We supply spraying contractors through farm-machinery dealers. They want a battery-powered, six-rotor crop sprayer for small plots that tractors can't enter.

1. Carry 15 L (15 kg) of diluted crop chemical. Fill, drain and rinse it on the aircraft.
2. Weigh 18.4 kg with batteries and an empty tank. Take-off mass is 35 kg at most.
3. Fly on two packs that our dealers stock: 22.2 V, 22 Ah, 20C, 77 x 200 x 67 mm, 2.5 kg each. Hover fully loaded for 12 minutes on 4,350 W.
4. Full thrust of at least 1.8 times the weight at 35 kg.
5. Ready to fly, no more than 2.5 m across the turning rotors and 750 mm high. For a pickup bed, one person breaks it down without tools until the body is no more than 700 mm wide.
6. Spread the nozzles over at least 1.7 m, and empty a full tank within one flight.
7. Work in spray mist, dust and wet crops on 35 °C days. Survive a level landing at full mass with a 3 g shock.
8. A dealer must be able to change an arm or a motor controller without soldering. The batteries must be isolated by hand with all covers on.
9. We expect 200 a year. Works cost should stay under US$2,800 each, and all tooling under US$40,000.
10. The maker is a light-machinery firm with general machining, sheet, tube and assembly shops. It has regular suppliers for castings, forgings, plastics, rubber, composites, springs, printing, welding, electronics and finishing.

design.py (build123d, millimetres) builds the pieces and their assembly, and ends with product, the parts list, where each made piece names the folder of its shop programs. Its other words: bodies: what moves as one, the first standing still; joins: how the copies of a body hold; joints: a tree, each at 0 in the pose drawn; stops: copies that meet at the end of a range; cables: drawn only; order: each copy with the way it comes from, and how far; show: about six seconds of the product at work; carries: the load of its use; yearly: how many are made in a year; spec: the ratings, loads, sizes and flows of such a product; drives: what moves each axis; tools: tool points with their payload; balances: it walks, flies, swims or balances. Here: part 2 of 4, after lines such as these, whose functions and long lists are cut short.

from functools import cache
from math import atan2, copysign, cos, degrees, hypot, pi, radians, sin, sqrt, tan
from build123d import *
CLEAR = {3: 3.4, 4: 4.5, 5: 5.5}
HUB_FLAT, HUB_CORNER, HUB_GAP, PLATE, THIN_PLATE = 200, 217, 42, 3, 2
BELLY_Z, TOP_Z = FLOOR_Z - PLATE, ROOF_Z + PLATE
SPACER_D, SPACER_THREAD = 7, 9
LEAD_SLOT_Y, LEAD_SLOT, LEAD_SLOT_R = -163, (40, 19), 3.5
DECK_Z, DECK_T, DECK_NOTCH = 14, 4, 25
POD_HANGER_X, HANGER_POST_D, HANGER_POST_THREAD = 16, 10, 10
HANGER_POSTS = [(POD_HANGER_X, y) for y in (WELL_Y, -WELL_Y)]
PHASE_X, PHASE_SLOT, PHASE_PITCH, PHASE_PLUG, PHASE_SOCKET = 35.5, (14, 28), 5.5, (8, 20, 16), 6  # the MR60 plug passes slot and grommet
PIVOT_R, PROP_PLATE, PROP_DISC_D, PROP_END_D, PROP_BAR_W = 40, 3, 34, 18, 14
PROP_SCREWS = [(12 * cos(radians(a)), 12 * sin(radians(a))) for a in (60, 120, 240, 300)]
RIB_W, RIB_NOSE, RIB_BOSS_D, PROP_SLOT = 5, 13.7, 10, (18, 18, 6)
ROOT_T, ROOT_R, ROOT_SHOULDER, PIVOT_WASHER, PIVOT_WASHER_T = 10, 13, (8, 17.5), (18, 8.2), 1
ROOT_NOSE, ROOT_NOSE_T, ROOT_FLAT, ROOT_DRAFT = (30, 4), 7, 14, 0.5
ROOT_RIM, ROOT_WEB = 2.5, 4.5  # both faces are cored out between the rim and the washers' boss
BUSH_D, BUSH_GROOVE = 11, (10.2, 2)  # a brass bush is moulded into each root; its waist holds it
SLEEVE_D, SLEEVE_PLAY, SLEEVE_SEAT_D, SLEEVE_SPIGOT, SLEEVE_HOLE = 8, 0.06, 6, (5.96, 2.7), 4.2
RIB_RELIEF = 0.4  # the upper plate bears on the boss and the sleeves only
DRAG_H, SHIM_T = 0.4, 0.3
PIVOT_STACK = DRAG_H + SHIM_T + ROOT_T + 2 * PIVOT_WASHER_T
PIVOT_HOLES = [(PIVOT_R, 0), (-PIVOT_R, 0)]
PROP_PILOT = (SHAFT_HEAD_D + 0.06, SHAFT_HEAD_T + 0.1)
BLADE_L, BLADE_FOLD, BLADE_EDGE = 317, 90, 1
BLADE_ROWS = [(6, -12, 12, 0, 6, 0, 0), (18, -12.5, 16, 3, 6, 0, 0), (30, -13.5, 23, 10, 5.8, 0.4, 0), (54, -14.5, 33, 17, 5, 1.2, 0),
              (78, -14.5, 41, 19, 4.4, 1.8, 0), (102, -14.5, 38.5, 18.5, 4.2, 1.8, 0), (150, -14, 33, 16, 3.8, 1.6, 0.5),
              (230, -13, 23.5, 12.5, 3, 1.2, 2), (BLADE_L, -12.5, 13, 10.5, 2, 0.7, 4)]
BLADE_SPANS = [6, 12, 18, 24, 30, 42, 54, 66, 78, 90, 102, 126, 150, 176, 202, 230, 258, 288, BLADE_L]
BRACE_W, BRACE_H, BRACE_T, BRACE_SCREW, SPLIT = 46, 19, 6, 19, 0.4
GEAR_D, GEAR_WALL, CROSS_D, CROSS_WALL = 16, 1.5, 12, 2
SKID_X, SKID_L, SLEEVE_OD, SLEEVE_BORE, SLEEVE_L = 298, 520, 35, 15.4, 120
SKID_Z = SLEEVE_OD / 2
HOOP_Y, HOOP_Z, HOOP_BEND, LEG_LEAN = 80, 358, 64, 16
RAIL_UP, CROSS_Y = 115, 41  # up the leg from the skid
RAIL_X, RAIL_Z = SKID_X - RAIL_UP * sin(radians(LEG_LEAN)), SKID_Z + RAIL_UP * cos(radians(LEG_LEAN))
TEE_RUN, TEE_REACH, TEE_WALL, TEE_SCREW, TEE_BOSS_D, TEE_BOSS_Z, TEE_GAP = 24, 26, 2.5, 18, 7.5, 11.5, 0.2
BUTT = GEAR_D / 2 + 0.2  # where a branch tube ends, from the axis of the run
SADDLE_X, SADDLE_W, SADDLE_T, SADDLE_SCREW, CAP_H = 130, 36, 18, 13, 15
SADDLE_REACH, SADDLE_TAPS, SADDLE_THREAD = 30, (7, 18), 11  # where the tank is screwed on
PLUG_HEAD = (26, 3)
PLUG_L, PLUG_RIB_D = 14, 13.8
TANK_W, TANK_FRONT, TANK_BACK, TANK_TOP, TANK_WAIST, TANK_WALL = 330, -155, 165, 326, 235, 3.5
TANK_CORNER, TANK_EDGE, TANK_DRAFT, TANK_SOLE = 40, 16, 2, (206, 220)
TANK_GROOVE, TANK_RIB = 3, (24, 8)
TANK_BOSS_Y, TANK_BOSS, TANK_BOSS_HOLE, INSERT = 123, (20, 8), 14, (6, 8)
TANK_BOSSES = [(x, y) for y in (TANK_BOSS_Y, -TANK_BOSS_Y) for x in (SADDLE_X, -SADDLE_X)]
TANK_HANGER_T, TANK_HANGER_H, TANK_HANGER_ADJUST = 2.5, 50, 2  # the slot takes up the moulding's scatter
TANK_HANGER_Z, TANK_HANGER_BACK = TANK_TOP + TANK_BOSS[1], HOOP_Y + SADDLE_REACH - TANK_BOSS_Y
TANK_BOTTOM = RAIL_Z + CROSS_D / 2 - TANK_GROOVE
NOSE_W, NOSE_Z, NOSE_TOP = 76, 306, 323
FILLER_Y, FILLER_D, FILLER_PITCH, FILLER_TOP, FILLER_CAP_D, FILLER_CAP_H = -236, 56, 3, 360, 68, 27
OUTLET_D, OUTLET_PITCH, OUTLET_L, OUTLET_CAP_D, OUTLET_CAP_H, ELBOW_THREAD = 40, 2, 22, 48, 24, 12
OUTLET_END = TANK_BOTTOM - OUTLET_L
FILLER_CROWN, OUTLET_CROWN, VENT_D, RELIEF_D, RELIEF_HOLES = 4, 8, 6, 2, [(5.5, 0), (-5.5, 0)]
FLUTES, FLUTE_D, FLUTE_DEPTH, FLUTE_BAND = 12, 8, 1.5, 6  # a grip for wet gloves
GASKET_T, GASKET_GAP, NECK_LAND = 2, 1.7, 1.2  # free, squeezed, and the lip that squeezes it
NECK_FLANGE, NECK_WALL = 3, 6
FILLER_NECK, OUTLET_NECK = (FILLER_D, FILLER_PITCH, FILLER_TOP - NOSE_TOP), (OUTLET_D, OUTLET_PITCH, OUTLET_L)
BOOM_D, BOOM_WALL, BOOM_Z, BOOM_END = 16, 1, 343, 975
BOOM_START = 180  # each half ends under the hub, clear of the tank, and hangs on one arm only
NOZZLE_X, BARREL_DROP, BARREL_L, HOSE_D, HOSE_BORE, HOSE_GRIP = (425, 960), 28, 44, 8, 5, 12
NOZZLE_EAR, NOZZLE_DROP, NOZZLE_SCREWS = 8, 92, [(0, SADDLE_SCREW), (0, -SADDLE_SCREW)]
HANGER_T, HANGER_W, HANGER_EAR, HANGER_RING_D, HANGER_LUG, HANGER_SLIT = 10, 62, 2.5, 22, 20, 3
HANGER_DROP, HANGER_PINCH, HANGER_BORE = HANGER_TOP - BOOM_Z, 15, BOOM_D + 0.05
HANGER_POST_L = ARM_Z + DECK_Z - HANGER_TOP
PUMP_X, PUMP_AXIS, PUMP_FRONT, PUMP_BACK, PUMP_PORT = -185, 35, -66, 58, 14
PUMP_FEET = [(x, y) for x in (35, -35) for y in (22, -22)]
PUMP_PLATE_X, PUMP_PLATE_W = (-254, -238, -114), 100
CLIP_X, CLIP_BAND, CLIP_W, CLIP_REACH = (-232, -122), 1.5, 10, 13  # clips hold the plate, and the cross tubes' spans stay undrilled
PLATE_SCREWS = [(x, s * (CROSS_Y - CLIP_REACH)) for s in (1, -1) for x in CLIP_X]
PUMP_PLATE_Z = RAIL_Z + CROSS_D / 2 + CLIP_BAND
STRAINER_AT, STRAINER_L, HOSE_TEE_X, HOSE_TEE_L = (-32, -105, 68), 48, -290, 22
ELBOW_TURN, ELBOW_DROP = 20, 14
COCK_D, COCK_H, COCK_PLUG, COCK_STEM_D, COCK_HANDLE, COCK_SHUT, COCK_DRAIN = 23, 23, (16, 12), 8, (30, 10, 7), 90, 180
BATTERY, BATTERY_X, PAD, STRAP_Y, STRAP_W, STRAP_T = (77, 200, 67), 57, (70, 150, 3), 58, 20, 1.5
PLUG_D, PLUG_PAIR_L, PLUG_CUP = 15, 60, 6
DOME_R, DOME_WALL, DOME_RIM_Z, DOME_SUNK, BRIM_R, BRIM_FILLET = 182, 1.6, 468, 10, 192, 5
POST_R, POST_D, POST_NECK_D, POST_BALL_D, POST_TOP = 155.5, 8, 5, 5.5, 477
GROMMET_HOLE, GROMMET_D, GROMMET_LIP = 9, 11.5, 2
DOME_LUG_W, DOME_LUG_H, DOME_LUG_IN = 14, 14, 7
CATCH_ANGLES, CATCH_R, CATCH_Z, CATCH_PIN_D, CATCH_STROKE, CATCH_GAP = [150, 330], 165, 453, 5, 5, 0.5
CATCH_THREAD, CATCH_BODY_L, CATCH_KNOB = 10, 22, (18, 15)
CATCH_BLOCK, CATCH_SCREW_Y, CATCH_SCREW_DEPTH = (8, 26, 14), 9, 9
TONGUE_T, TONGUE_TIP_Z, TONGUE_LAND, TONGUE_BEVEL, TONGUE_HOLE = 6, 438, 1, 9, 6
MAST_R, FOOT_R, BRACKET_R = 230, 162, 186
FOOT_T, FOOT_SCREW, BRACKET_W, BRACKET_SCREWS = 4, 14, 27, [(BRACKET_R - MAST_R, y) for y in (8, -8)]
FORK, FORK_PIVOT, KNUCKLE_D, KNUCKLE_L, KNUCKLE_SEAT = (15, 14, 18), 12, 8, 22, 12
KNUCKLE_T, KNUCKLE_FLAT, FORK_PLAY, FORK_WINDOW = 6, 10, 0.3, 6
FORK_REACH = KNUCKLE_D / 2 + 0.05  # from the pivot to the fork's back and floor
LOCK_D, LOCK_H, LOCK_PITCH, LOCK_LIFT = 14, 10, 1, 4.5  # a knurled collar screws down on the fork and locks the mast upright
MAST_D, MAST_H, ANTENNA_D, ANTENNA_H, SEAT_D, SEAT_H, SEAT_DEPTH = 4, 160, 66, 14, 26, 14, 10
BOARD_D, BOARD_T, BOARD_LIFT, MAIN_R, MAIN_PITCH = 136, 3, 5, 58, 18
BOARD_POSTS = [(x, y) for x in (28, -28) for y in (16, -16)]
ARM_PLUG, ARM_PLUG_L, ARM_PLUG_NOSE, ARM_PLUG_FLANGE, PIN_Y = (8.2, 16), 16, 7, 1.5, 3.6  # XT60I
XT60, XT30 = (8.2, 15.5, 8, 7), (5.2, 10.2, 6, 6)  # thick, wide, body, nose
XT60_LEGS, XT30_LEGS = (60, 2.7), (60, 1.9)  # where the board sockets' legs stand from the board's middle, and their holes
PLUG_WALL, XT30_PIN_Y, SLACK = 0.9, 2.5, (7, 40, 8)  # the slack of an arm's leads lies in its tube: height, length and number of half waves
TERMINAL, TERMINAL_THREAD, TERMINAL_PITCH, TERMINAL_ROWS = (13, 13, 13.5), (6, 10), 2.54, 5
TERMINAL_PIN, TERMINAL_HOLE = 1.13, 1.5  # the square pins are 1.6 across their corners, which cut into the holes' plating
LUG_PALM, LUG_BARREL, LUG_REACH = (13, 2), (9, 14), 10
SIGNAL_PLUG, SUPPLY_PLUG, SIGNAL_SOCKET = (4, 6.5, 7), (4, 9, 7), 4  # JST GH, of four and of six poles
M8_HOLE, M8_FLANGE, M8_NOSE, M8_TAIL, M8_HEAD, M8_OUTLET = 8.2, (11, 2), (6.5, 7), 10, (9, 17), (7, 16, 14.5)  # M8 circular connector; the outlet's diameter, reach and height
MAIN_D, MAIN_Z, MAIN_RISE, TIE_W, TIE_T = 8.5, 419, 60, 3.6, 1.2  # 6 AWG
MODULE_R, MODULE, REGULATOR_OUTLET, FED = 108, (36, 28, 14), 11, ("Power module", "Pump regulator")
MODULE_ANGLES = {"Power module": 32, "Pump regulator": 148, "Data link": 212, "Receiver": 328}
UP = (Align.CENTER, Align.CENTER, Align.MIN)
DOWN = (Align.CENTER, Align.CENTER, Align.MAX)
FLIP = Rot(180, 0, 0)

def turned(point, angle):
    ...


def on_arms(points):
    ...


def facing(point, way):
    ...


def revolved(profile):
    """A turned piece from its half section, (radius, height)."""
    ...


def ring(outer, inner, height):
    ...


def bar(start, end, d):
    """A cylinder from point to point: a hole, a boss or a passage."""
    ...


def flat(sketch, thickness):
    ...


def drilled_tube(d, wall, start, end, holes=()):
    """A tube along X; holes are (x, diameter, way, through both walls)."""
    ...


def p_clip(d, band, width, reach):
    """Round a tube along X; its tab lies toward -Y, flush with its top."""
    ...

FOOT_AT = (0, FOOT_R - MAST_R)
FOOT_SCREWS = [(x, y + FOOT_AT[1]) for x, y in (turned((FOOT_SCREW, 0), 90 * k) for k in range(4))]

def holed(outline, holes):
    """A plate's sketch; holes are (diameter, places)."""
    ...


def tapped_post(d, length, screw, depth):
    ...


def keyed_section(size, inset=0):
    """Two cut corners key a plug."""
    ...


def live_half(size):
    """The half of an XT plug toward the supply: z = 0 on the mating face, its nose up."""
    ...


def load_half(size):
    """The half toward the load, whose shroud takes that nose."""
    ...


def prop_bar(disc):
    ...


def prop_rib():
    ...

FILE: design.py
@cache
def make_propeller_hub():
    with BuildPart() as piece:
        extrude(holed(prop_bar(True), [(CLEAR[3], PROP_SCREWS), (SLEEVE_SEAT_D, PIVOT_HOLES)]), amount=PROP_PLATE, dir=(0, 0, 1))
        extrude(prop_rib(), amount=PROP_PLATE + PIVOT_STACK - RIB_RELIEF, dir=(0, 0, 1))
        Cylinder(RIB_BOSS_D / 2 - 0.5, PROP_PLATE + PIVOT_STACK, align=UP)
        Cylinder(PROP_PILOT[0] / 2, PROP_PILOT[1], align=UP, mode=Mode.SUBTRACT)
        Cylinder(2, PROP_PLATE + PIVOT_STACK, align=UP, mode=Mode.SUBTRACT)
    return piece.part


def prop_plate_outline():
    with BuildSketch() as sketch:
        add(prop_bar(False))
        with GridLocations(2 * PROP_SLOT[0], 0, 2, 1):
            SlotOverall(*PROP_SLOT[1:], mode=Mode.SUBTRACT)
    return sketch.sketch


@cache
def make_propeller_plate():
    return flat(holed(prop_plate_outline(), [(SLEEVE_SEAT_D, PIVOT_HOLES), (CLEAR[4], [(0, 0)])]), PROP_PLATE)


SPIGOT_PROFILE = [(SLEEVE_SPIGOT[0] / 2 - 0.3, -SLEEVE_SPIGOT[1]), (SLEEVE_SPIGOT[0] / 2, 0.3 - SLEEVE_SPIGOT[1]), (SLEEVE_SPIGOT[0] / 2, 0),
                  ((SLEEVE_D - SLEEVE_PLAY) / 2 - 0.2, 0), ((SLEEVE_D - SLEEVE_PLAY) / 2, 0.2)]


@cache
def make_pivot_sleeve():
    half = [(SLEEVE_HOLE / 2, -SLEEVE_SPIGOT[1]), *SPIGOT_PROFILE]
    return revolved([*half, *[(r, PIVOT_STACK - z) for r, z in reversed(half)]])


@cache
def make_pivot_washer():
    return ring(*PIVOT_WASHER, PIVOT_WASHER_T)


@cache
def make_drag_washer():
    return ring(*PIVOT_WASHER, DRAG_H)


@cache
def make_drag_shim():
    return ring(*PIVOT_WASHER, SHIM_T)


BUSH_PROFILE = [(BUSH_D / 2, ROOT_T / 2), (BUSH_D / 2, BUSH_GROOVE[1] / 2), (BUSH_GROOVE[0] / 2, BUSH_GROOVE[1] / 2)]
BUSH_OUTSIDE = [*BUSH_PROFILE, *[(r, -z) for r, z in reversed(BUSH_PROFILE)]]


@cache
def make_blade_bush():
    r, end = SLEEVE_D / 2, ROOT_T / 2
    return revolved([*BUSH_OUTSIDE, (r + 0.3, -end), (r, 0.3 - end), (r, end - 0.3), (r + 0.3, end)])


def bush_room():
    return revolved([*BUSH_OUTSIDE, (0, -ROOT_T / 2), (0, ROOT_T / 2)])


def blade_row(x):
    a, b = next((a, b) for a, b in zip(BLADE_ROWS, BLADE_ROWS[1:]) if x <= b[0] + 1e-6)
    return [u + (v - u) * (x - a[0]) / (b[0] - a[0]) for u, v in zip(a, b)]


def aerofoil(x):
    _, lead, trail, pitch, thick, camber, rise = blade_row(x)

    def skin(side):
        points = []
        for s in (0, 0.03, 0.12, 0.3, 0.5, 0.75, 1):
            y = lead + (trail - lead) * s
            half = BLADE_EDGE / 2 + (thick - BLADE_EDGE) / 2 * 2.6 * sqrt(s) * (1 - s)
            points.append((x, y, rise - y * tan(radians(pitch)) + 4 * camber * s * (1 - s) + side * half))
        return Edge.make_spline(points, parameters=[0, 0.1, 0.25, 0.45, 0.62, 0.82, 1])

    upper, lower = skin(1), skin(-1)
    return Face(Wire([upper, Edge.make_line(upper @ 1, lower @ 1), lower, Edge.make_line(lower @ 0, upper @ 0)]))


def root_outline():
    stop = RIB_W / 2
    with BuildSketch() as sketch:
        with BuildLine():
            RadiusArc((-ROOT_R, 0), (0, ROOT_R), ROOT_R)
            RadiusArc((0, ROOT_R), (stop, ROOT_R + stop), -stop)
            Polyline((stop, ROOT_R + stop), (stop, ROOT_SHOULDER[1]), ROOT_SHOULDER, ROOT_NOSE, (ROOT_NOSE[0], 0), (-ROOT_R, 0))
        make_face()
        mirror(about=Plane.XZ)
    return sketch.sketch


def root_pocket():
    with BuildPart() as pocket:
        with BuildSketch(Plane.XY.offset(ROOT_WEB / 2)) as sketch:
            add(root_outline())
            offset(amount=-ROOT_RIM)
            fillet([v for v in sketch.vertices() if v.X > ROOT_FLAT], 1.5)
            fillet([v for v in sketch.vertices() if abs(v.Y) > ROOT_SHOULDER[1] - ROOT_RIM - 0.1], 1)
            Circle(PIVOT_WASHER[0] / 2, mode=Mode.SUBTRACT)
        extrude(amount=ROOT_T, dir=(0, 0, 1))
        fillet(pocket.edges().group_by(Axis.Z)[0], 0.7)
    return pocket.part


@cache
def make_clockwise_blade():
    """The root's two shoulders meet the hub's rib at a quarter turn. Pull and flap together give 60 MPa in the eye at full thrust, and 35 in hover.
    Blades are weighed and paired within 0.1 g; each motor is spun and trimmed with balancing putty inside its bell."""
    with BuildPart() as piece:
        extrude(root_outline(), amount=ROOT_T / 2, dir=(0, 0, 1), taper=ROOT_DRAFT)
        with BuildSketch(Plane.XZ):
            Polygon((ROOT_FLAT, ROOT_T / 2), (ROOT_NOSE[0], ROOT_NOSE_T / 2), (ROOT_NOSE[0], ROOT_T / 2), align=None)
        extrude(amount=ROOT_SHOULDER[1], both=True, mode=Mode.SUBTRACT)
        mirror(about=Plane.XY)
        loft([aerofoil(x) for x in BLADE_SPANS])
        add([root_pocket(), FLIP * root_pocket(), bush_room()], mode=Mode.SUBTRACT)
    return piece.part


@cache
def make_anticlockwise_blade():
    with BuildPart() as piece:
        add(make_clockwise_blade())
        mirror(about=Plane.XZ, mode=Mode.REPLACE)
    return piece.part


# ---------------------------------------------------------------- undercarriage
LEG_WAY = Vector(-sin(radians(LEG_LEAN)), 0, cos(radians(LEG_LEAN)))  # up the right leg
LEG_ACROSS = Vector(LEG_WAY.Z, 0, -LEG_WAY.X)
LEG_FOOT = Vector(SKID_X, 0, SKID_Z)
LEG_L = (HOOP_Z - SKID_Z) / LEG_WAY.Z


def other_side(point):
    return Vector(-point.X, point.Y, point.Z)


HOOP_HOLES = [(side(LEG_FOOT + LEG_WAY * up), side(LEG_ACROSS)) for side in (Vector, other_side) for up in (TEE_SCREW, RAIL_UP)]
SKID_HOLES = [(x, 3.2, (0, 0, 1), True) for x in (HOOP_Y, -HOOP_Y)]
RAIL_HOLES = [hole for s in (1, -1) for hole in ((s * CROSS_Y, 3.2, (0, 0, 1), True), (s * (HOOP_Y - TEE_SCREW), 3.2, (0, -LEG_ACROSS.X, LEG_ACROSS.Z), True))]
CROSS_HOLES = [(x, 3.2, (0, 0, 1), True) for x in (RAIL_X - TEE_SCREW, TEE_SCREW - RAIL_X)]


@cache
def make_hoop():
    foot, knee = LEG_FOOT + LEG_WAY * BUTT, LEG_FOOT + LEG_WAY * LEG_L
    with BuildPart() as piece:
        with BuildLine() as path:
            FilletPolyline(foot, knee, other_side(knee), other_side(foot), radius=HOOP_BEND)
        with BuildSketch(Plane(origin=foot, z_dir=LEG_WAY)):
            Circle(GEAR_D / 2)
            Circle(GEAR_D / 2 - GEAR_WALL, mode=Mode.SUBTRACT)
        sweep(path=path.wire())
        for at, way in HOOP_HOLES:
            add(bar(at + way * GEAR_D, at - way * GEAR_D, 3.2), mode=Mode.SUBTRACT)
    return piece.part


@cache
def make_skid():
    return drilled_tube(GEAR_D, GEAR_WALL, -SKID_L / 2, SKID_L / 2, SKID_HOLES)


@cache
def make_rail():
    return drilled_tube(GEAR_D, GEAR_WALL, BUTT - HOOP_Y, HOOP_Y - BUTT, RAIL_HOLES)


@cache
def make_cross_tube():
    return drilled_tube(CROSS_D, CROSS_WALL, BUTT - RAIL_X, RAIL_X - BUTT, CROSS_HOLES)


def tee_body(branch_d):
    """The outside of half a tee: the run along X, the branch along Y, the ends drafted."""
    with BuildPart() as piece:
        add(bar((-TEE_RUN, 0, 0), (TEE_RUN, 0, 0), GEAR_D + 2 * TEE_WALL))
        add(bar((0, 0, 0), (0, TEE_REACH + 1, 0), branch_d + 2 * TEE_WALL - 0.4))
        with Locations((0, 0), (0, TEE_SCREW)):
            Cone(TEE_BOSS_D / 2 + 0.4, TEE_BOSS_D / 2, TEE_BOSS_Z, align=UP)
        with BuildSketch(Plane.XY.offset(TEE_GAP)):
            Rectangle(TEE_RUN, 2 * TEE_REACH)
        extrude(amount=TEE_BOSS_Z, taper=1.5, mode=Mode.INTERSECT)
    return piece.part


def tee_half(branch_d):
    with BuildPart() as piece:
        add(tee_body(branch_d))
        add(bar((-TEE_RUN, 0, 0), (TEE_RUN, 0, 0), GEAR_D), mode=Mode.SUBTRACT)
        add(bar((0, BUTT - 4, 0), (0, 2 * TEE_REACH, 0), branch_d), mode=Mode.SUBTRACT)
        with Locations((0, 0), (0, TEE_SCREW)):
            Cylinder(CLEAR[3] / 2, TEE_BOSS_Z, align=UP, mode=Mode.SUBTRACT)
    return piece.part


@cache
def make_leg_tee():
    return tee_half(GEAR_D)


@cache
def make_cross_tee():
    return tee_half(CROSS_D)


def saddle_outline(height, reach):
    with BuildSketch() as sketch:
        with Locations((-SADDLE_W / 2, SPLIT)):
            Rectangle(SADDLE_W / 2 + reach, height - SPLIT, align=(Align.MIN, Align.MIN))
        Circle(GEAR_D / 2, mode=Mode.SUBTRACT)
    return sketch.sketch


def saddle(height, reach):
    with BuildPart() as piece:
        extrude(Plane.YZ * saddle_outline(height, reach), amount=SADDLE_T / 2, both=True)
        with GridLocations(0, 2 * SADDLE_SCREW, 1, 2):
            Cylinder(CLEAR[4] / 2, height, align=UP, mode=Mode.SUBTRACT)
    return piece.part


SADDLE_H = BELLY_Z - HOOP_Z
SADDLE_EYE_Z, SADDLE_EYE_D = (SADDLE_H + GEAR_D / 2) / 2, 12


@cache
def make_hoop_saddle():
    with BuildPart() as piece:
        add(saddle(SADDLE_H, SADDLE_REACH))
        add(bar((-SADDLE_T, 0, SADDLE_EYE_Z), (SADDLE_T, 0, SADDLE_EYE_Z), SADDLE_EYE_D), mode=Mode.SUBTRACT)
        with Locations(*[facing((0, SADDLE_REACH, z), (0, 1, 0)) for z in SADDLE_TAPS]):
            Hole(2, SADDLE_THREAD)
    return piece.part


@cache
def make_tube_cap():
    return saddle(CAP_H, SADDLE_W / 2)


@cache
def make_skid_sleeve():
    r = SLEEVE_OD / 2
    grooves = [p for z in (20, 42, 78, 100) for p in ((r, z - 1.5), (r - 1.5, z), (r, z + 1.5))]
    return revolved([(SLEEVE_BORE / 2, 0), (r - 3, 0), (r, 3), *grooves[:6], (r - 2, SLEEVE_L / 2), *grooves[6:], (r, SLEEVE_L - 3), (r - 3, SLEEVE_L), (SLEEVE_BORE / 2, SLEEVE_L)])


@cache
def make_sleeve_ring():
    return ring(PLUG_HEAD[0], SLEEVE_BORE, PLUG_HEAD[1])


@cache
def make_skid_plug():
    r, (head, top) = GEAR_D / 2 - GEAR_WALL - 0.5, PLUG_HEAD
    ribs = [p for z in (0, 4, 8) for p in ((r, z - PLUG_L), (PLUG_RIB_D / 2, z + 3 - PLUG_L), (r, z + 3 - PLUG_L))]
    return revolved([(4, -PLUG_L), *ribs, (r, 0), (head / 2, 0), (head / 2, top - 1), (head / 2 - 1, top), (0, top), (0, 0), (4, 0)])


# ---------------------------------------------------------------- tank
def tank_body(wall):
    """The tank's outside (wall 0) or its room."""
    length, middle = TANK_BACK - TANK_FRONT, (TANK_BACK + TANK_FRONT) / 2
    lean = (TANK_TOP - wall - TANK_WAIST) * tan(radians(TANK_DRAFT))
    slope = atan2((TANK_W - TANK_SOLE[0]) / 2, TANK_WAIST - TANK_BOTTOM)
    sole = wall * (1 / cos(slope) - tan(slope))

    def level(z, w, l, r):
        with BuildSketch(Plane((0, middle, z))) as sketch:
            RectangleRounded(w, l, r)
        return sketch.sketch

    sections = [level(TANK_BOTTOM + wall, TANK_SOLE[0] - 2 * sole, TANK_SOLE[1] - 2 * sole, TANK_CORNER - sole),
                level(TANK_WAIST + wall * tan(slope / 2), TANK_W - 2 * wall, length - 2 * wall, TANK_CORNER - wall),
                level(TANK_TOP - wall, TANK_W - 2 * (wall + lean), length - 2 * (wall + lean), TANK_CORNER - wall - lean)]
    with BuildPart() as piece:
        loft(sections, ruled=True)
        rims = piece.edges().group_by(Axis.Z)
        fillet(rims[0] + rims[-1], TANK_EDGE - wall)
        add(tank_nose(wall))
        if wall:
            fillet(piece.edges(Select.NEW), wall)
        for y in (CROSS_Y, -CROSS_Y):
            add(bar((-TANK_W, y, RAIL_Z), (TANK_W, y, RAIL_Z), CROSS_D + 2 * wall), mode=Mode.SUBTRACT)
            add(bar((-TANK_W, y, TANK_TOP + TANK_RIB[1]), (TANK_W, y, TANK_TOP + TANK_RIB[1]), TANK_RIB[0] + 2 * wall), mode=Mode.SUBTRACT)
    return piece.part


def tank_nose(wall):
    """The shelf that carries the filler out past the hub, sloping back to drain."""
    def level(z, front, width):
        back = TANK_FRONT + 70
        with BuildSketch(Plane((0, (front + back) / 2, z))) as sketch:
            SlotOverall(back - front, width, rotation=90)
        return sketch.sketch

    front, top = FILLER_Y - NOSE_W / 2 + wall, NOSE_TOP - wall
    lean = (top - NOSE_Z) * tan(radians(TANK_DRAFT))
    sections = [level(TANK_WAIST + 3 + wall, TANK_FRONT - 22 + 0.3 * wall, NOSE_W - 2 * wall - 5), level(NOSE_Z + 0.4 * wall, front, NOSE_W - 2 * wall),
                level(top, front + lean, NOSE_W - 2 * (wall + lean))]
    with BuildPart() as piece:
        loft(sections, ruled=True)
        fillet(piece.edges().group_by(Axis.Z)[-1], 6 - wall)
    return piece.part


@cache
def make_tank():
    with BuildPart() as piece:
        add(tank_body(0))
        add(tank_body(TANK_WALL), mode=Mode.SUBTRACT)
        with Locations((0, FILLER_Y, NOSE_TOP)):
            Hole((FILLER_D - NECK_WALL) / 2, 2 * TANK_WALL)
        with Locations(Pos(0, 0, TANK_BOTTOM) * FLIP):
            Hole((OUTLET_D - NECK_WALL) / 2, 2 * TANK_WALL)
        with Locations(*[(x, y, TANK_TOP) for x, y in TANK_BOSSES]):
            Hole(TANK_BOSS_HOLE / 2, 2 * TANK_WALL)
    return piece.part


TANK_BOSS_PROFILE = [(TANK_BOSS_HOLE / 2 - 0.45, -TANK_WALL), (TANK_BOSS_HOLE / 2 - 0.05, 0.4 - TANK_WALL), (TANK_BOSS_HOLE / 2 - 0.05, 0), (TANK_BOSS[0] / 2, 0), (TANK_BOSS[0] / 2, TANK_BOSS[1])]
INSERT_DEPTH = INSERT[1] + 1.5


@cache
def make_tank_boss():
    """Its hole is blind, so that the insert stays dry."""
    floor = TANK_BOSS[1] - INSERT_DEPTH
    return revolved([(0, -TANK_WALL), *TANK_BOSS_PROFILE, (INSERT[0] / 2, TANK_BOSS[1]), (INSERT[0] / 2, floor), (0, floor)])


TANK_HANGER_TOE = 9
TANK_HANGER_SLOT = (HOOP_Z + sum(SADDLE_TAPS) / 2 - TANK_HANGER_Z, SADDLE_TAPS[1] - SADDLE_TAPS[0] + 2 * TANK_HANGER_ADJUST)  # height, length


@cache
def make_tank_hanger():
    """An angle from a boss up to a hoop saddle; z = 0 on the boss."""
    t, back = TANK_HANGER_T, TANK_HANGER_BACK
    with BuildPart() as piece:
        with BuildSketch(Plane.YZ) as section:
            Polygon((back, 0), (TANK_HANGER_TOE, 0), (TANK_HANGER_TOE, t), (back + t, t), (back + t, TANK_HANGER_H), (back, TANK_HANGER_H), align=None)
            for corner, radius in (((back, 0), 2 * t), ((back + t, t), t)):
                fillet(section.vertices().sort_by_distance(corner)[0], radius)
        extrude(amount=SADDLE_T / 2, both=True)
        fillet(piece.edges().filter_by(Axis.Z).group_by(Axis.Y)[-1] + piece.edges().filter_by(Axis.Y).group_by(Axis.Z)[-1], 3)
        with BuildSketch(Plane.XZ):
            with Locations((0, TANK_HANGER_SLOT[0])):
                SlotCenterToCenter(TANK_HANGER_SLOT[1], CLEAR[4], rotation=90)
        extrude(amount=-back, mode=Mode.SUBTRACT)
        Hole(CLEAR[5] / 2)
    return piece.part


def neck_profile(d, pitch, length):
    """From the mouth: thread, relief, flange and spigot; z = 0 on the tank."""
    r, root, relief = d / 2, d / 2 - 0.7 * pitch, NECK_FLANGE + 2 * pitch
    return [(root, length), (r, length - 0.7 * pitch), (r, relief), (root, relief), (root, NECK_FLANGE), (r + NECK_FLANGE, NECK_FLANGE), (r + NECK_FLANGE, 0),
            (r - NECK_WALL / 2 - 0.05, 0), (r - NECK_WALL / 2 - 0.05, -TANK_WALL), (r - NECK_WALL, -TANK_WALL), (r - NECK_WALL, length - 3), (root - NECK_LAND, length)]


@cache
def make_filler_neck():
    return revolved(neck_profile(*FILLER_NECK))


@cache
def make_outlet_neck():
    return revolved(neck_profile(*OUTLET_NECK))


def cap_profiles(d, height, crown, thread, pitch):
    """Outside and inside of a screw cap that opens downward, z = 0 under its crown; the thread ends in a relief."""
    mouth = crown - height
    outside = [(d / 2 - 0.6, mouth), (d / 2, mouth + 0.6), (d / 2, crown - 2), (d / 2 - 2, crown)]
    inside = [(thread / 2 + 0.2, 0), (thread / 2 + 0.2, -2 * pitch), (thread / 2, -2 * pitch), (thread / 2, mouth)]
    return outside, inside


def flute_places(d):
    return [turned(((d + FLUTE_D) / 2 - FLUTE_DEPTH, 0), 360 * k / FLUTES) for k in range(FLUTES)]


def fluted_cap(d, height, crown, thread, pitch, port):
    outside, inside = cap_profiles(d, height, crown, thread, pitch)
    with BuildPart() as piece:
        add(revolved([*outside, (port / 2, crown), (port / 2, 0), *inside]))
        with Locations(*[(x, y, crown) for x, y in flute_places(d)]):
            Hole(FLUTE_D / 2, height - FLUTE_BAND)
    return piece.part


@cache
def make_filler_cap():
    with BuildPart() as piece:
        add(fluted_cap(FILLER_CAP_D, FILLER_CAP_H, FILLER_CROWN, FILLER_D, FILLER_PITCH, VENT_D))
        with Locations(*RELIEF_HOLES):
            Hole(RELIEF_D / 2)
    return piece.part


@cache
def make_outlet_cap():
    return fluted_cap(OUTLET_CAP_D, OUTLET_CAP_H, OUTLET_CROWN, OUTLET_D, OUTLET_PITCH, ELBOW_THREAD)


@cache
def make_filler_gasket():
    return ring(FILLER_D, FILLER_D - 2 * NECK_WALL, GASKET_T)


@cache
def make_outlet_gasket():
    return ring(OUTLET_D, OUTLET_D - 2 * NECK_WALL, GASKET_T)


@cache
def make_elbow_seal():
    return ring(17, ELBOW_THREAD, GASKET_T)


@cache
def make_breather():
    """Its duckbill lets air in as the tank empties; its umbrella lifts off the relief holes as the tank warms. z = 0 under the cap's crown."""
    r, brim, top = VENT_D / 2, RELIEF_HOLES[0][0] + RELIEF_D + 0.5, FILLER_CROWN
    return revolved([(0.8, -6), (r - 1, -6), (r + 0.8, -0.8), (r + 0.8, 0), (r, 0), (r, top), (brim, top), (brim, top + 0.4), (r, top + 1.5), (0.8, top + 1.5)])


# ---------------------------------------------------------------- boom and plumbing
HANGER_HOLES = {3: [(0, BRACE_SCREW), (0, -BRACE_SCREW)], 4: [(0, y) for _, y in HANGER_POSTS]}  # for a brace clamp, for a pod


@cache
def make_boom_half():
    return drilled_tube(BOOM_D, BOOM_WALL, BOOM_START, BOOM_END)


def hanger_outline():
    with BuildSketch() as sketch:
        with Locations((0, HANGER_DROP - HANGER_EAR / 2)):
            Rectangle(HANGER_W, HANGER_EAR)
        with Locations((0, (HANGER_DROP - HANGER_LUG) / 2)):
            Rectangle(HANGER_T, HANGER_DROP + HANGER_LUG)
        Circle(HANGER_RING_D / 2)
        fillet([v for v in sketch.vertices() if abs(abs(v.X) - HANGER_T / 2) < 0.01 and 1 - HANGER_LUG < v.Y < HANGER_DROP - 1], 3.2)
    return sketch.sketch

@cache
def make_boom_hanger():
    with BuildPart() as piece:
        extrude(Plane.YZ * hanger_outline(), amount=HANGER_T / 2, both=True)
        add(bar((-HANGER_T, 0, 0), (HANGER_T, 0, 0), HANGER_BORE), mode=Mode.SUBTRACT)
        Box(HANGER_T, HANGER_SLIT, HANGER_LUG, align=DOWN, mode=Mode.SUBTRACT)
        add(bar((0, -HANGER_T, -HANGER_PINCH), (0, HANGER_T, -HANGER_PINCH), CLEAR[3]), mode=Mode.SUBTRACT)
        for screw, places in HANGER_HOLES.items():
            with Locations(*[(x, y, HANGER_DROP) for x, y in places]):
                Hole(CLEAR[screw] / 2, HANGER_EAR)
    return piece.part


@cache
def make_hanger_post():
    """It passes through the pod's cover and bears on the deck."""
    return tapped_post(HANGER_POST_D, HANGER_POST_L, 4, HANGER_POST_THREAD)


def push_in(mouth, way):
    """The socket of a push-in fitting for 8 mm hose, from its mouth inward."""
    return bar(mouth, Vector(mouth) + Vector(way) * HOSE_GRIP, HOSE_D)


def nozzle_body(through):
    """Saddle, hose barrel, stem and anti-drip valve; the feed comes from -X."""
    z, end = -BARREL_DROP, BARREL_L if through else 14
    root, way = Vector(0, 0, -48), Vector(-cos(radians(28)), 0, -sin(radians(28)))
    with BuildPart() as piece:
        with Locations((0, 0, -SPLIT)):
            Box(24, SADDLE_W, NOZZLE_EAR, align=DOWN)
            Box(24, 17.4, 18, align=DOWN)
        add([bar((0, 0, -16), (0, 0, -40), 17), bar((0, 0, -36), (0, 0, -NOZZLE_DROP), 22), bar((0, 0, -NOZZLE_DROP), (0, 0, -NOZZLE_DROP - 10), 16)])
        add([bar((-BARREL_L, 0, z), (end, 0, z), 12), bar(root, root + way * 28, 19)])
        with BuildSketch(Plane(origin=root + way * 26, z_dir=way)):
            Circle(14)
            with PolarLocations(14, 8):
                Circle(1.5)
        extrude(amount=19)
        add(bar((-20, 0, 0), (20, 0, 0), BOOM_D), mode=Mode.SUBTRACT)
        with Locations(*NOZZLE_SCREWS):
            Hole(2, NOZZLE_EAR + 1)
        add([bar((-BARREL_L, 0, z), (end if through else 3, 0, z), HOSE_BORE), bar((0, 0, z), (0, 0, -NOZZLE_DROP - 10), 4.6)], mode=Mode.SUBTRACT)
        for side in (-1, 1)[:1 + through]:
            add(push_in((side * BARREL_L, 0, z), (-side, 0, 0)), mode=Mode.SUBTRACT)
    return piece.part


@cache
def make_inner_nozzle():
    return nozzle_body(True)


@cache
def make_outer_nozzle():
    return nozzle_body(False)


@cache
def make_nozzle_cap():
    with BuildPart() as piece:
        add(revolved([(8, 0), (14, 0), (14, -14), (10, -22), (6, -23), (4, -30), (1, -30), (1, -20), (2.3, -10), (8, -10)]))
        with Locations((0, 0, -8)), PolarLocations(14, 2):
            Box(5, 4, 14)
    return piece.part


@cache
def make_hose_collar():
    return ring(13, HOSE_D, 7)


def collet_groove(mouth, way, d):
    """The neck behind a push-in port's release collar."""
    return facing(Vector(mouth) + Vector(way) * 1.5, way) * ring(d + 2, HOSE_D + 2.5, 1.5)


def cock_core(play):
    """The cock's plug and its stem."""
    d, h = COCK_PLUG[0] + 2 * play, COCK_PLUG[1] / 2 + play
    return [bar((0, 0, -ELBOW_DROP - h), (0, 0, h - ELBOW_DROP), d), bar((0, 0, -COCK_H - 1), (0, 0, -ELBOW_DROP), COCK_STEM_D + 2 * play)]


@cache
def make_outlet_cock():
    """Male thread up, the strainer's hose toward -Y, the drain toward +Y."""
    mouths, top = [Vector(0, s * HOSE_TEE_L, -ELBOW_DROP) for s in (-1, 1)], (0, 0, OUTLET_CROWN + GASKET_GAP)
    with BuildPart() as piece:
        add([bar((0, 0, 0), top, ELBOW_THREAD), bar((0, 0, -5), (0, 0, -COCK_H), COCK_D), bar(*mouths, 13)])
        with BuildSketch():
            RegularPolygon(8.5, 6, major_radius=False)
        extrude(amount=-5)
        add([bar(top, (0, 0, -ELBOW_DROP), 6), bar(*mouths, HOSE_BORE), *cock_core(0.05)], mode=Mode.SUBTRACT)
        for mouth, inward in zip(mouths, ((0, 1, 0), (0, -1, 0))):
            add([push_in(mouth, inward), collet_groove(mouth, inward, 13)], mode=Mode.SUBTRACT)
    return piece.part


@cache
def make_cock_plug():
    length, width, height = COCK_HANDLE
    with BuildPart() as piece:
        add(cock_core(0))
        with BuildSketch(Plane((0, -length / 3, -COCK_H - 0.5))):
            SlotCenterToCenter(length, width, rotation=90)
        extrude(amount=-height)
        add([bar((0, 0, 0), (0, 0, -ELBOW_DROP - 3), 6), bar((0, 0, -ELBOW_DROP), (0, -COCK_D, -ELBOW_DROP), HOSE_BORE)], mode=Mode.SUBTRACT)
    return piece.part


@cache
def make_strainer():
    h = STRAINER_L / 2
    half = [(9, 6), (7, 10), (7, h - 3), (5.5, h - 3), (5.5, h - 1.5), (7.5, h - 1.5), (7.5, h), (HOSE_D / 2, h), (HOSE_D / 2, h - HOSE_GRIP), (HOSE_BORE / 2, h - HOSE_GRIP), (6, 5)]
    return revolved([*half, *[(r, -z) for r, z in reversed(half)]])


@cache
def make_hose_tee():
    with BuildPart() as piece:
        add([bar((-HOSE_TEE_L, 0, 0), (HOSE_TEE_L, 0, 0), 14), bar((0, 0, 0), (0, 0, -HOSE_TEE_L), 13.6)])
        add([bar((-HOSE_TEE_L, 0, 0), (HOSE_TEE_L, 0, 0), HOSE_BORE), bar((0, 0, 0), (0, 0, -HOSE_TEE_L), HOSE_BORE - 0.2)], mode=Mode.SUBTRACT)
        for way in (Vector(1, 0, 0), Vector(-1, 0, 0), Vector(0, 0, -1)):
            add([push_in(way * HOSE_TEE_L, -way), collet_groove(way * HOSE_TEE_L, -way, 14)], mode=Mode.SUBTRACT)
    return piece.part


@cache
def make_pump_plate():
    tongue, left, right = PUMP_PLATE_X
    with BuildSketch() as sketch:
        with Locations(((left + right) / 2, 0)):
            Rectangle(right - left, PUMP_PLATE_W)
        with Locations((left, 0)):
            Rectangle(2 * (left - tongue), 2 * CROSS_Y - TEE_RUN - 2)
        fillet(sketch.vertices(), 4)
    return flat(holed(sketch.sketch, [(CLEAR[3], PLATE_SCREWS), (CLEAR[4], [(PUMP_X + x, y) for x, y in PUMP_FEET])]), THIN_PLATE)


@cache
def make_plate_clip():
    return p_clip(CROSS_D, CLIP_BAND, CLIP_W, CLIP_REACH)


PUMP_FOOT_H = 7
ARMATURE = [(0, -30), (2.5, -30), (2.5, -6), (14, -6), (14, 40), (5, 40), (5, 48), (2.5, 48), (2.5, 57), (0, 57)]


@cache
def make_pump():
    """Head toward -Y with both ports, motor behind, on four rubber feet."""
    def y(start, end, d, x=0):
        return bar((x, start, PUMP_AXIS), (x, end, PUMP_AXIS), d)

    with BuildPart() as piece:
        with BuildSketch(Plane.XZ.offset(12)):
            with Locations((0, PUMP_AXIS)):
                RectangleRounded(54, 54, 16)
        extrude(amount=38)
        add([y(-12, PUMP_BACK, 44), *[y(PUMP_FRONT, -50, 14, x) for x in (PUMP_PORT, -PUMP_PORT)]])
        with Locations((0, 0, PUMP_FOOT_H)):
            Box(82, 56, 2, align=DOWN)
            Box(24, 52, 10, align=UP)
        with Locations(*PUMP_FEET):
            Cylinder(5.5, PUMP_FOOT_H - 1, align=UP)
            Cylinder(CLEAR[4] / 2, PUMP_FOOT_H, align=UP, mode=Mode.SUBTRACT)
        add([y(-6.1, 48.1, 29), y(-30.1, PUMP_BACK, 5.1), y(-26, -14, 22), y(-46, -38, 38)], mode=Mode.SUBTRACT)
        for x in (PUMP_PORT, -PUMP_PORT):
            add([y(PUMP_FRONT, -42, HOSE_BORE, x), push_in((x, PUMP_FRONT, PUMP_AXIS), (0, 1, 0))], mode=Mode.SUBTRACT)
    return piece.part


@cache
def make_pump_rotor():
    with BuildPart() as piece:
        add(revolved(ARMATURE))
        with Locations((1.5, 0, -20)):
            Cylinder(8, 8)
    return piece.part


def hose(bend, *points):
    """8 x 5 hose from one socket's mouth round corners to the next, pushed home in both."""
    first, *corners, last = map(Vector, points)
    start, end = (corners[0] - first).normalized(), (last - corners[-1]).normalized()
    with BuildPart() as piece:
        with BuildLine() as path:
            FilletPolyline(first - start * HOSE_GRIP, *corners, last + end * HOSE_GRIP, radius=bend)
        with BuildSketch(Plane(origin=first - start * HOSE_GRIP, z_dir=start)):
            Circle(HOSE_D / 2)
            Circle(HOSE_BORE / 2, mode=Mode.SUBTRACT)
        sweep(path=path.wire())
    return piece.part


BARREL_Z = BOOM_Z - BARREL_DROP
PUMP_Z = PUMP_PLATE_Z + THIN_PLATE
PORT_Z = PUMP_Z + PUMP_AXIS
ELBOW_Z = OUTLET_END - 2 * GASKET_GAP - OUTLET_CROWN
STRAINER = Vector(STRAINER_AT)


@cache
def make_outlet_hose():
    mouth, clear = [(*turned((0, -HOSE_TEE_L - out), ELBOW_TURN), ELBOW_Z - ELBOW_DROP) for out in (0, 16)]
    corner = (-STRAINER.Y * tan(radians(ELBOW_TURN)), STRAINER.Y, STRAINER.Z)
    return hose(25, mouth, clear, corner, STRAINER + (STRAINER_L / 2, 0, 0))


@cache
def make_suction_hose():
    x = PUMP_X + PUMP_PORT
    return hose(40, STRAINER - (STRAINER_L / 2, 0, 0), (-120, STRAINER.Y, STRAINER.Z), (x, -118, PORT_Z), (x, PUMP_FRONT, PORT_Z))


@cache
def make_pressure_hose():
    x = PUMP_X - PUMP_PORT
    return hose(40, (x, PUMP_FRONT, PORT_Z), (x, -120, PORT_Z), (-300, -115, 200), (HOSE_TEE_X, 0, 240), (HOSE_TEE_X, 0, BARREL_Z - HOSE_TEE_L))


@cache
def make_left_hose():
    return drilled_tube(HOSE_D, (HOSE_D - HOSE_BORE) / 2, BARREL_L - NOZZLE_X[0] - HOSE_GRIP, HOSE_TEE_X - HOSE_TEE_L + HOSE_GRIP)


@cache
def make_right_hose():
    over = [(x, 18, TANK_TOP + 6) for x in (-185, 180)]
    return hose(60, (HOSE_TEE_X + HOSE_TEE_L, 0, BARREL_Z), (-245, 0, BARREL_Z), *over, (285, 6, 290), (345, 0, BARREL_Z), (NOZZLE_X[0] - BARREL_L, 0, BARREL_Z))


@cache
def make_boom_hose():
    inner, outer = NOZZLE_X[0] + BARREL_L, NOZZLE_X[1] - BARREL_L
    return hose(800, (inner, 0, BARREL_Z), (inner + 35, 0, BARREL_Z), ((inner + outer) / 2, 0, BARREL_Z - 10), (outer - 35, 0, BARREL_Z), (outer, 0, BARREL_Z))


# ---------------------------------------------------------------- batteries, dome and masts
@cache
def make_battery():
    with BuildPart() as piece:
        Box(*BATTERY, align=UP)
        fillet(piece.edges(), 4)
        with BuildSketch(Plane.XZ.offset(BATTERY[1] / 2)):
            with Locations((0, BATTERY[2] / 2)):
                RectangleRounded(60, 42, 14)
        extrude(amount=-1, mode=Mode.SUBTRACT)
    return piece.part


def pad(size):
    with BuildSketch() as sketch:
        RectangleRounded(*size[:2], 4)
    return flat(sketch.sketch, size[2])


@cache
def make_battery_pad():
    return pad(PAD)


@cache
def make_battery_strap():
    """Round the pack and under the deck, its end lapped on top."""
    height = PLATE + PAD[2] + BATTERY[2]
    with BuildPart() as piece:
        for grow, mode in ((STRAP_T, Mode.ADD), (0, Mode.SUBTRACT)):
            with BuildSketch(Plane.XZ) as loop:
                with Locations((0, height / 2)):
                    Rectangle(BATTERY[0] + 2 * grow, height + 2 * grow)
                fillet(loop.vertices().group_by(Axis.Y)[-1], 4 + grow)
                fillet(loop.vertices().group_by(Axis.Y)[0], 0.5 + grow)
            extrude(amount=STRAP_W / 2, both=True, mode=mode)
        with BuildSketch(Plane.XY.offset(height + STRAP_T)):
            with Locations((14, 0)):
                RectangleRounded(40, STRAP_W - 1, 6)
        extrude(amount=STRAP_T)
    return piece.part


@cache
def make_bullet_plug():
    r, h = PLUG_D / 2, PLUG_PAIR_L / 2
    return revolved([(0, -h), (r - 1.5, -h), (r, 5 - h), (r, -1), (r - 0.6, 0), (r, 1), (r, h - 5), (r - 1.5, h), (0, h)])


@cache
def make_balance_plug():
    with BuildPart() as piece:
        Box(20, 8, 5, align=UP)
        with Locations((0, 4, 2.5)):
            Box(17, 6, 3, mode=Mode.SUBTRACT)
    return piece.part


def dome_solid(skin, brim):
    """All under the dome's inside (skin 0) or its outside, out to the brim; z = 0 under the brim."""
    r = DOME_R - DOME_WALL + skin
    with BuildPart() as piece:
        with BuildSketch(Plane.XZ) as section:
            with Locations((0, -DOME_SUNK)):
                Circle(r)
                Rectangle(brim, DOME_SUNK + skin, align=(Align.MIN, Align.MIN))
                Rectangle(brim, r, align=(Align.MIN, Align.MIN), mode=Mode.INTERSECT)
            fillet(section.vertices().sort_by_distance((r, skin))[0], BRIM_FILLET - skin)
        revolve(axis=Axis.Z)
    return piece.part


@cache
def make_dome():
    with BuildPart() as piece:
        add(dome_solid(DOME_WALL, BRIM_R))
        add(dome_solid(0, BRIM_R + 1), mode=Mode.SUBTRACT)
    return piece.part


def dome_lug_outline():
    """x out from the post, y up from its top."""
    with BuildSketch() as sketch:
        with Locations((-DOME_LUG_IN, 0)):
            Rectangle(40, DOME_LUG_H, align=(Align.MIN, Align.MIN))
        with Locations((-POST_R, DOME_RIM_Z - DOME_SUNK - POST_TOP)):
            Circle(sqrt((DOME_R - DOME_WALL) ** 2 - (DOME_LUG_W / 2) ** 2), mode=Mode.INTERSECT)
    return sketch.sketch


@cache
def make_dome_lug():
    with BuildPart() as piece:
        extrude(Plane.XZ * dome_lug_outline(), amount=DOME_LUG_W / 2, both=True)
        Cylinder(CLEAR[3] / 2, DOME_LUG_H, align=UP, mode=Mode.SUBTRACT)
    return piece.part


TONGUE_X = CATCH_R - CATCH_GAP - POST_R  # its outer face


def catch_tongue_outline():
    """A lug's outline with a leg that hangs from it."""
    inner, tip = TONGUE_X - TONGUE_T, TONGUE_TIP_Z - POST_TOP
    with BuildSketch() as sketch:
        add(dome_lug_outline())
        with Locations((inner, 0)):
            Rectangle(40, DOME_LUG_H, align=(Align.MAX, Align.MIN), mode=Mode.SUBTRACT)
        Polygon((inner, 0), (inner, tip), (inner + TONGUE_LAND, tip), (TONGUE_X, tip + TONGUE_BEVEL), (TONGUE_X, 0), align=None)
        fillet(sketch.vertices().sort_by_distance((TONGUE_X, 0))[0], 4.2)
    return sketch.sketch


@cache
def make_catch_tongue():
    """Bonded in with the dome on its posts and the pin through it."""
    with BuildPart() as piece:
        extrude(Plane.XZ * catch_tongue_outline(), amount=DOME_LUG_W / 2, both=True)
        add(bar((0, 0, CATCH_Z - POST_TOP), (TONGUE_X, 0, CATCH_Z - POST_TOP), TONGUE_HOLE), mode=Mode.SUBTRACT)
    return piece.part


CATCH_FOOT = TOP_Z - CATCH_Z


def catch_block_outline():
    """The plunger's axis is the origin."""
    _, width, height = CATCH_BLOCK
    with BuildSketch() as sketch:
        with Locations((0, CATCH_FOOT)):
            Rectangle(width, height, align=(Align.CENTER, Align.MIN))
        Circle(CATCH_THREAD / 2 + 4)
        fillet([v for v in sketch.vertices() if abs(v.Y - CATCH_FOOT - height) < 0.01 and abs(v.X) < width / 2 - 1], 2.2)
    return sketch.sketch


@cache
def make_catch_block():
    with BuildPart() as piece:
        extrude(catch_block_outline(), amount=CATCH_BLOCK[0], dir=(0, 0, 1))
        Cylinder(CATCH_THREAD / 2, CATCH_BLOCK[0], align=UP, mode=Mode.SUBTRACT)
        with Locations(*[facing((x, CATCH_FOOT, CATCH_BLOCK[0] / 2), (0, -1, 0)) for x in (CATCH_SCREW_Y, -CATCH_SCREW_Y)]):
            Hole(1.5, CATCH_SCREW_DEPTH)
    return piece.part


CATCH_COLLAR = (7.4, 3, 5)  # on the pin, inside the plunger: diameter, from and to


@cache
def make_catch_body():
    """z = 0 on its nose. The spring inside is not drawn."""
    r, (collar, start, end), seat = CATCH_PIN_D / 2 + 0.05, CATCH_COLLAR, CATCH_BLOCK[0]
    room = [(r, end + CATCH_STROKE), (collar / 2 + 0.05, end + CATCH_STROKE), (collar / 2 + 0.05, start), (r, start)]
    with BuildPart() as piece:
        add(revolved([(r, 0), (CATCH_THREAD / 2, 0), (CATCH_THREAD / 2, CATCH_BODY_L), (r, CATCH_BODY_L), *room]))
        with BuildSketch(Plane.XY.offset(seat)):
            RegularPolygon(6, 6, major_radius=False)
            Circle(CATCH_THREAD / 2 - 0.5, mode=Mode.SUBTRACT)
        extrude(amount=5)
    return piece.part


@cache
def make_catch_pin():
    r, (collar, start, end), (knob, length), neck = CATCH_PIN_D / 2, CATCH_COLLAR, CATCH_KNOB, CATCH_BODY_L + 0.2
    return revolved([(0, -CATCH_STROKE), (r - 0.5, -CATCH_STROKE), (r, 0.5 - CATCH_STROKE), (r, start), (collar / 2, start), (collar / 2, end), (r, end), (r, neck), (5.5, neck),
                     (5.5, neck + length - 8), (knob / 2, neck + length - 5), (knob / 2, neck + length - 1.5), (knob / 2 - 2, neck + length), (0, neck + length)])


POST_L, GROMMET_H = POST_TOP - TOP_Z - GROMMET_LIP, PLATE + 2 * GROMMET_LIP
POST_PROFILE = [(POST_BALL_D / 2 - 1.2, -GROMMET_H - 5), (POST_BALL_D / 2, -GROMMET_H - 2), (POST_BALL_D / 2, -GROMMET_H - 0.7), (POST_NECK_D / 2, -GROMMET_H),
                (POST_NECK_D / 2, 0), (POST_D / 2, 0), (POST_D / 2, POST_L)]


@cache
def make_dome_post():
    return revolved([(0, POST_PROFILE[0][1]), *POST_PROFILE, (1.5, POST_L), (1.5, POST_L - SPACER_THREAD), (0, POST_L - SPACER_THREAD)])


@cache
def make_grommet():
    r, lip, bore = GROMMET_HOLE / 2, GROMMET_D / 2, POST_NECK_D / 2
    return revolved([(bore, -GROMMET_LIP), (lip - 0.8, -GROMMET_LIP), (lip, 0.8 - GROMMET_LIP), (lip, 0), (r, 0), (r, PLATE), (lip, PLATE), (lip, PLATE + GROMMET_LIP), (bore, PLATE + GROMMET_LIP)])


def slot_grommet(size, corner, panel):
    """Rubber edging for a slot, barbed underneath."""
    with BuildPart() as piece:
        for grow, low, high, mode in ((0.7, -1.5, 0, Mode.ADD), (0, 0, panel, Mode.ADD), (1.2, panel, panel + 1.5, Mode.ADD), (-2, -1.5, panel + 1.5, Mode.SUBTRACT)):
            with BuildSketch(Plane.XY.offset(low)):
                RectangleRounded(size[0] + 2 * grow, size[1] + 2 * grow, corner + grow)
            extrude(amount=high - low, mode=mode)
    return piece.part


MAIN_WAY = Vector(0, -cos(radians(MAIN_RISE)), sin(radians(MAIN_RISE)))  # of the main leads through the top plate


@cache
def make_lead_grommet():
    """A membrane closes it round both leads."""
    with BuildPart() as piece:
        add(slot_grommet(LEAD_SLOT, LEAD_SLOT_R, PLATE))
        with Locations((0, 0, PLATE / 2)):
            Box(LEAD_SLOT[0] - 3, LEAD_SLOT[1] - 3, 1)
        for at in (Vector(s * MAIN_PITCH / 2, 0, PLATE / 2) for s in (1, -1)):
            add(bar(at - MAIN_WAY * MAIN_D, at + MAIN_WAY * MAIN_D, MAIN_D), mode=Mode.SUBTRACT)
    return piece.part


@cache
def make_phase_grommet():
    return slot_grommet(PHASE_SLOT, PHASE_SLOT[0] / 2 - 0.05, DECK_T)


def mast_foot_outline():
    """A cross, one leg of which runs out to the fork."""
    width, end = FORK[0] + 2, FORK[1] / 2 + 1
    with BuildSketch() as sketch:
        with Locations(FOOT_AT):
            with PolarLocations(FOOT_SCREW / 2, 4):
                SlotCenterToCenter(FOOT_SCREW, 8)
            Circle(11.5)
            RectangleRounded(width, end - FOOT_AT[1], 2, align=(Align.CENTER, Align.MIN))
        fillet([v for v in sketch.vertices() if abs(hypot(v.X, v.Y - FOOT_AT[1]) - 11.5) < 0.01 and abs(v.X) > 1 and abs(v.Y - FOOT_AT[1]) > 1], 2.2)
    return sketch.sketch


def mast_bracket_outline():
    with BuildSketch() as sketch:
        with Locations((10, 0)):
            RectangleRounded(MAST_R - BRACKET_R + 16, BRACKET_W, 5, align=(Align.MAX, Align.CENTER))
    return sketch.sketch


def fork_slot():
    with BuildSketch() as sketch:
        with Locations((-FORK_REACH, -KNUCKLE_T / 2)):
            RectangleRounded(FORK[0] + 2, KNUCKLE_T + FORK_PLAY, 1.6, align=(Align.MIN, Align.MIN))
    return sketch.sketch


def mast_fork(outline, screws):
    """A fork that opens toward +X: its back stops the mast upright, its floor folded.
    The screw's head passes one ear and clamps the knuckle to the other."""
    with BuildPart() as piece:
        extrude(holed(outline, [(CLEAR[3], screws)]), amount=FOOT_T, dir=(0, 0, 1))
        with BuildSketch():
            RectangleRounded(*FORK[:2], 2)
        extrude(amount=FORK[2])
        extrude(Pos(0, 0, FORK_PIVOT - FORK_REACH) * fork_slot(), amount=FORK[2], dir=(0, 0, 1), mode=Mode.SUBTRACT)
        add([bar((0, 0, FORK_PIVOT), (0, y, FORK_PIVOT), d) for y, d in ((-FORK[1], 3.1), (FORK[1], FORK_WINDOW))], mode=Mode.SUBTRACT)
    return piece.part


@cache
def make_mast_foot():
    return mast_fork(mast_foot_outline(), FOOT_SCREWS)


@cache
def make_mast_bracket():
    return mast_fork(mast_bracket_outline(), BRACKET_SCREWS)


@cache
def make_mast_knuckle():
    with BuildPart() as piece:
        Sphere(KNUCKLE_D / 2)
        Cylinder(KNUCKLE_D / 2, KNUCKLE_L, align=UP)
        chamfer(piece.edges().group_by(Axis.Z)[-1], 0.6)
        with Locations((0, 0, KNUCKLE_L)):
            Hole(MAST_D / 2 + 0.05, KNUCKLE_SEAT)
        with Locations((0, KNUCKLE_T, KNUCKLE_FLAT), (0, -KNUCKLE_T, KNUCKLE_FLAT)):
            Box(KNUCKLE_D, KNUCKLE_T, KNUCKLE_FLAT + KNUCKLE_D, align=DOWN, mode=Mode.SUBTRACT)
        add(bar((0, -KNUCKLE_D, 0), (0, KNUCKLE_D, 0), 3.1), mode=Mode.SUBTRACT)
    return piece.part


LOCK_PROFILE = [(LOCK_D / 2 - 0.5, 0), (LOCK_D / 2, 0.5), (LOCK_D / 2, LOCK_H - 0.5), (LOCK_D / 2 - 0.5, LOCK_H)]


@cache
def make_mast_collar():
    return revolved([(KNUCKLE_D / 2, 0), *LOCK_PROFILE, (KNUCKLE_D / 2, LOCK_H)])


MAST_ROD = (KNUCKLE_L - KNUCKLE_SEAT, MAST_H - SEAT_H + SEAT_DEPTH)


@cache
def make_mast_rod():
    return revolved([(0, MAST_ROD[0]), (MAST_D / 2, MAST_ROD[0]), (MAST_D / 2, MAST_ROD[1]), (0, MAST_ROD[1])])


SEAT_PROFILE = [(4, -SEAT_H), (4, -5), (7, -2), (SEAT_D / 2, -2), (SEAT_D / 2, 0)]


@cache
def make_antenna_seat():
    r = MAST_D / 2 + 0.05
    return revolved([*SEAT_PROFILE, (0, 0), (0, SEAT_DEPTH - SEAT_H), (r, SEAT_DEPTH - SEAT_H), (r, -SEAT_H)])


ANTENNA_LEAD = (ANTENNA_D / 2 + 3, 4.5)  # where the lead leaves its boss on the rim


@cache
def make_antenna():
    r, h, (out, z) = ANTENNA_D / 2, ANTENNA_H, ANTENNA_LEAD
    with BuildPart() as piece:
        add(revolved([(0, 0), (r - 4, 0), (r, 3), (r, 6), (r - 3, h - 4), (r - 9, h - 0.5), (r - 10, h - 1.5), (r - 11, h), (0, h)]))
        add(bar((0, r - 8, z), (0, out, z), 7))
    return piece.part


# ---------------------------------------------------------------- electronics
TERMINALS = [(s * MAIN_PITCH / 2, -MAIN_R) for s in (1, -1)]
TERMINAL_PINS = [tuple(TERMINAL_PITCH * (n - (TERMINAL_ROWS - 1) / 2) for n in (i, j)) for i in range(TERMINAL_ROWS) for j in range(TERMINAL_ROWS)]


@cache
def make_power_board():
    pins = [(x + u, y + v) for x, y in TERMINALS for u, v in TERMINAL_PINS]
    arms = on_arms([(XT60_LEGS[0], y) for y in (PIN_Y, -PIN_Y)])
    feeds = [turned((XT30_LEGS[0], y), MODULE_ANGLES[name]) for name in FED for y in (XT30_PIN_Y, -XT30_PIN_Y)]
    return flat(holed(Circle(BOARD_D / 2), [(3.2, BOARD_POSTS), (TERMINAL_HOLE, pins), (XT60_LEGS[1], arms), (XT30_LEGS[1], feeds)]), BOARD_T)


@cache
def make_main_terminal():
    with BuildPart() as piece:
        Box(*TERMINAL, align=UP)
        with Locations(*TERMINAL_PINS):
            Box(TERMINAL_PIN, TERMINAL_PIN, BOARD_T + 0.5, align=DOWN)
        with Locations((0, 0, TERMINAL[2])):
            Hole(TERMINAL_THREAD[0] / 2, TERMINAL_THREAD[1])
    return piece.part


@cache
def make_main_lug():
    """Its barrel lies toward -Y."""
    (width, thick), (d, length) = LUG_PALM, LUG_BARREL
    with BuildPart() as piece:
        with BuildSketch():
            Circle(width / 2)
            Polygon((-width / 2, 0), (-d / 3, -LUG_REACH - 2), (d / 3, -LUG_REACH - 2), (width / 2, 0), align=None)
            Circle(TERMINAL_THREAD[0] / 2 + 0.2, mode=Mode.SUBTRACT)
        extrude(amount=thick)
        add(bar((0, -LUG_REACH, d / 2 - 0.5), (0, -LUG_REACH - length, d / 2 - 0.5), d))
    return piece.part


def board_socket(size, legs, pin_y):
    """A live half that lies on the board, its two legs bent down through it."""
    (radius, hole), down = legs, size[0] / 2 + BOARD_T + 1
    back, r = radius - BOARD_D / 2, hole / 2 - 0.1
    with BuildPart() as piece:
        add(live_half(size))
        for y in (pin_y, -pin_y):
            add([bar((0, y, back), (0, y, 0), 1.6 * r), bar((-r, y, back), (down, y, back), 2 * r)])
    return piece.part


@cache
def make_board_socket():
    return board_socket(XT60, XT60_LEGS, PIN_Y)


@cache
def make_board_plug():
    return load_half(XT60)


@cache
def make_feed_socket():
    return board_socket(XT30, XT30_LEGS, XT30_PIN_Y)


@cache
def make_feed_plug():
    return load_half(XT30)


@cache
def make_signal_plug():
    return flat(keyed_section(SIGNAL_PLUG), SIGNAL_PLUG[2])


@cache
def make_supply_plug():
    return flat(keyed_section(SUPPLY_PLUG), SUPPLY_PLUG[2])


def m8_nose(extra=0):
    """A flat keys it."""
    with BuildSketch(Plane.XY.offset(M8_FLANGE[1])) as sketch:
        Circle(M8_NOSE[0] / 2)
        with Locations((M8_NOSE[0] / 2, 0)):
            Rectangle(1.2, M8_NOSE[0], mode=Mode.SUBTRACT)
    return flat(sketch.sketch, M8_NOSE[1] + extra)


@cache
def make_panel_socket():
    """z = 0 on the plate's outer face."""
    with BuildPart() as piece:
        Cylinder(4, M8_TAIL, align=DOWN)
        Cylinder(M8_FLANGE[0] / 2, M8_FLANGE[1], align=UP)
        add(m8_nose())
    return piece.part


@cache
def make_panel_plug():
    """Its lead leaves toward +X."""
    d, reach, z = M8_OUTLET
    with BuildPart() as piece:
        add([bar((0, 0, M8_FLANGE[1]), (0, 0, M8_FLANGE[1] + M8_HEAD[1]), M8_HEAD[0]), bar((0, 0, z), (reach, 0, z), d)])
        add(m8_nose(0.5), mode=Mode.SUBTRACT)
    return piece.part


@cache
def make_board_spacer():
    return ring(SPACER_D, 3, BOARD_LIFT)
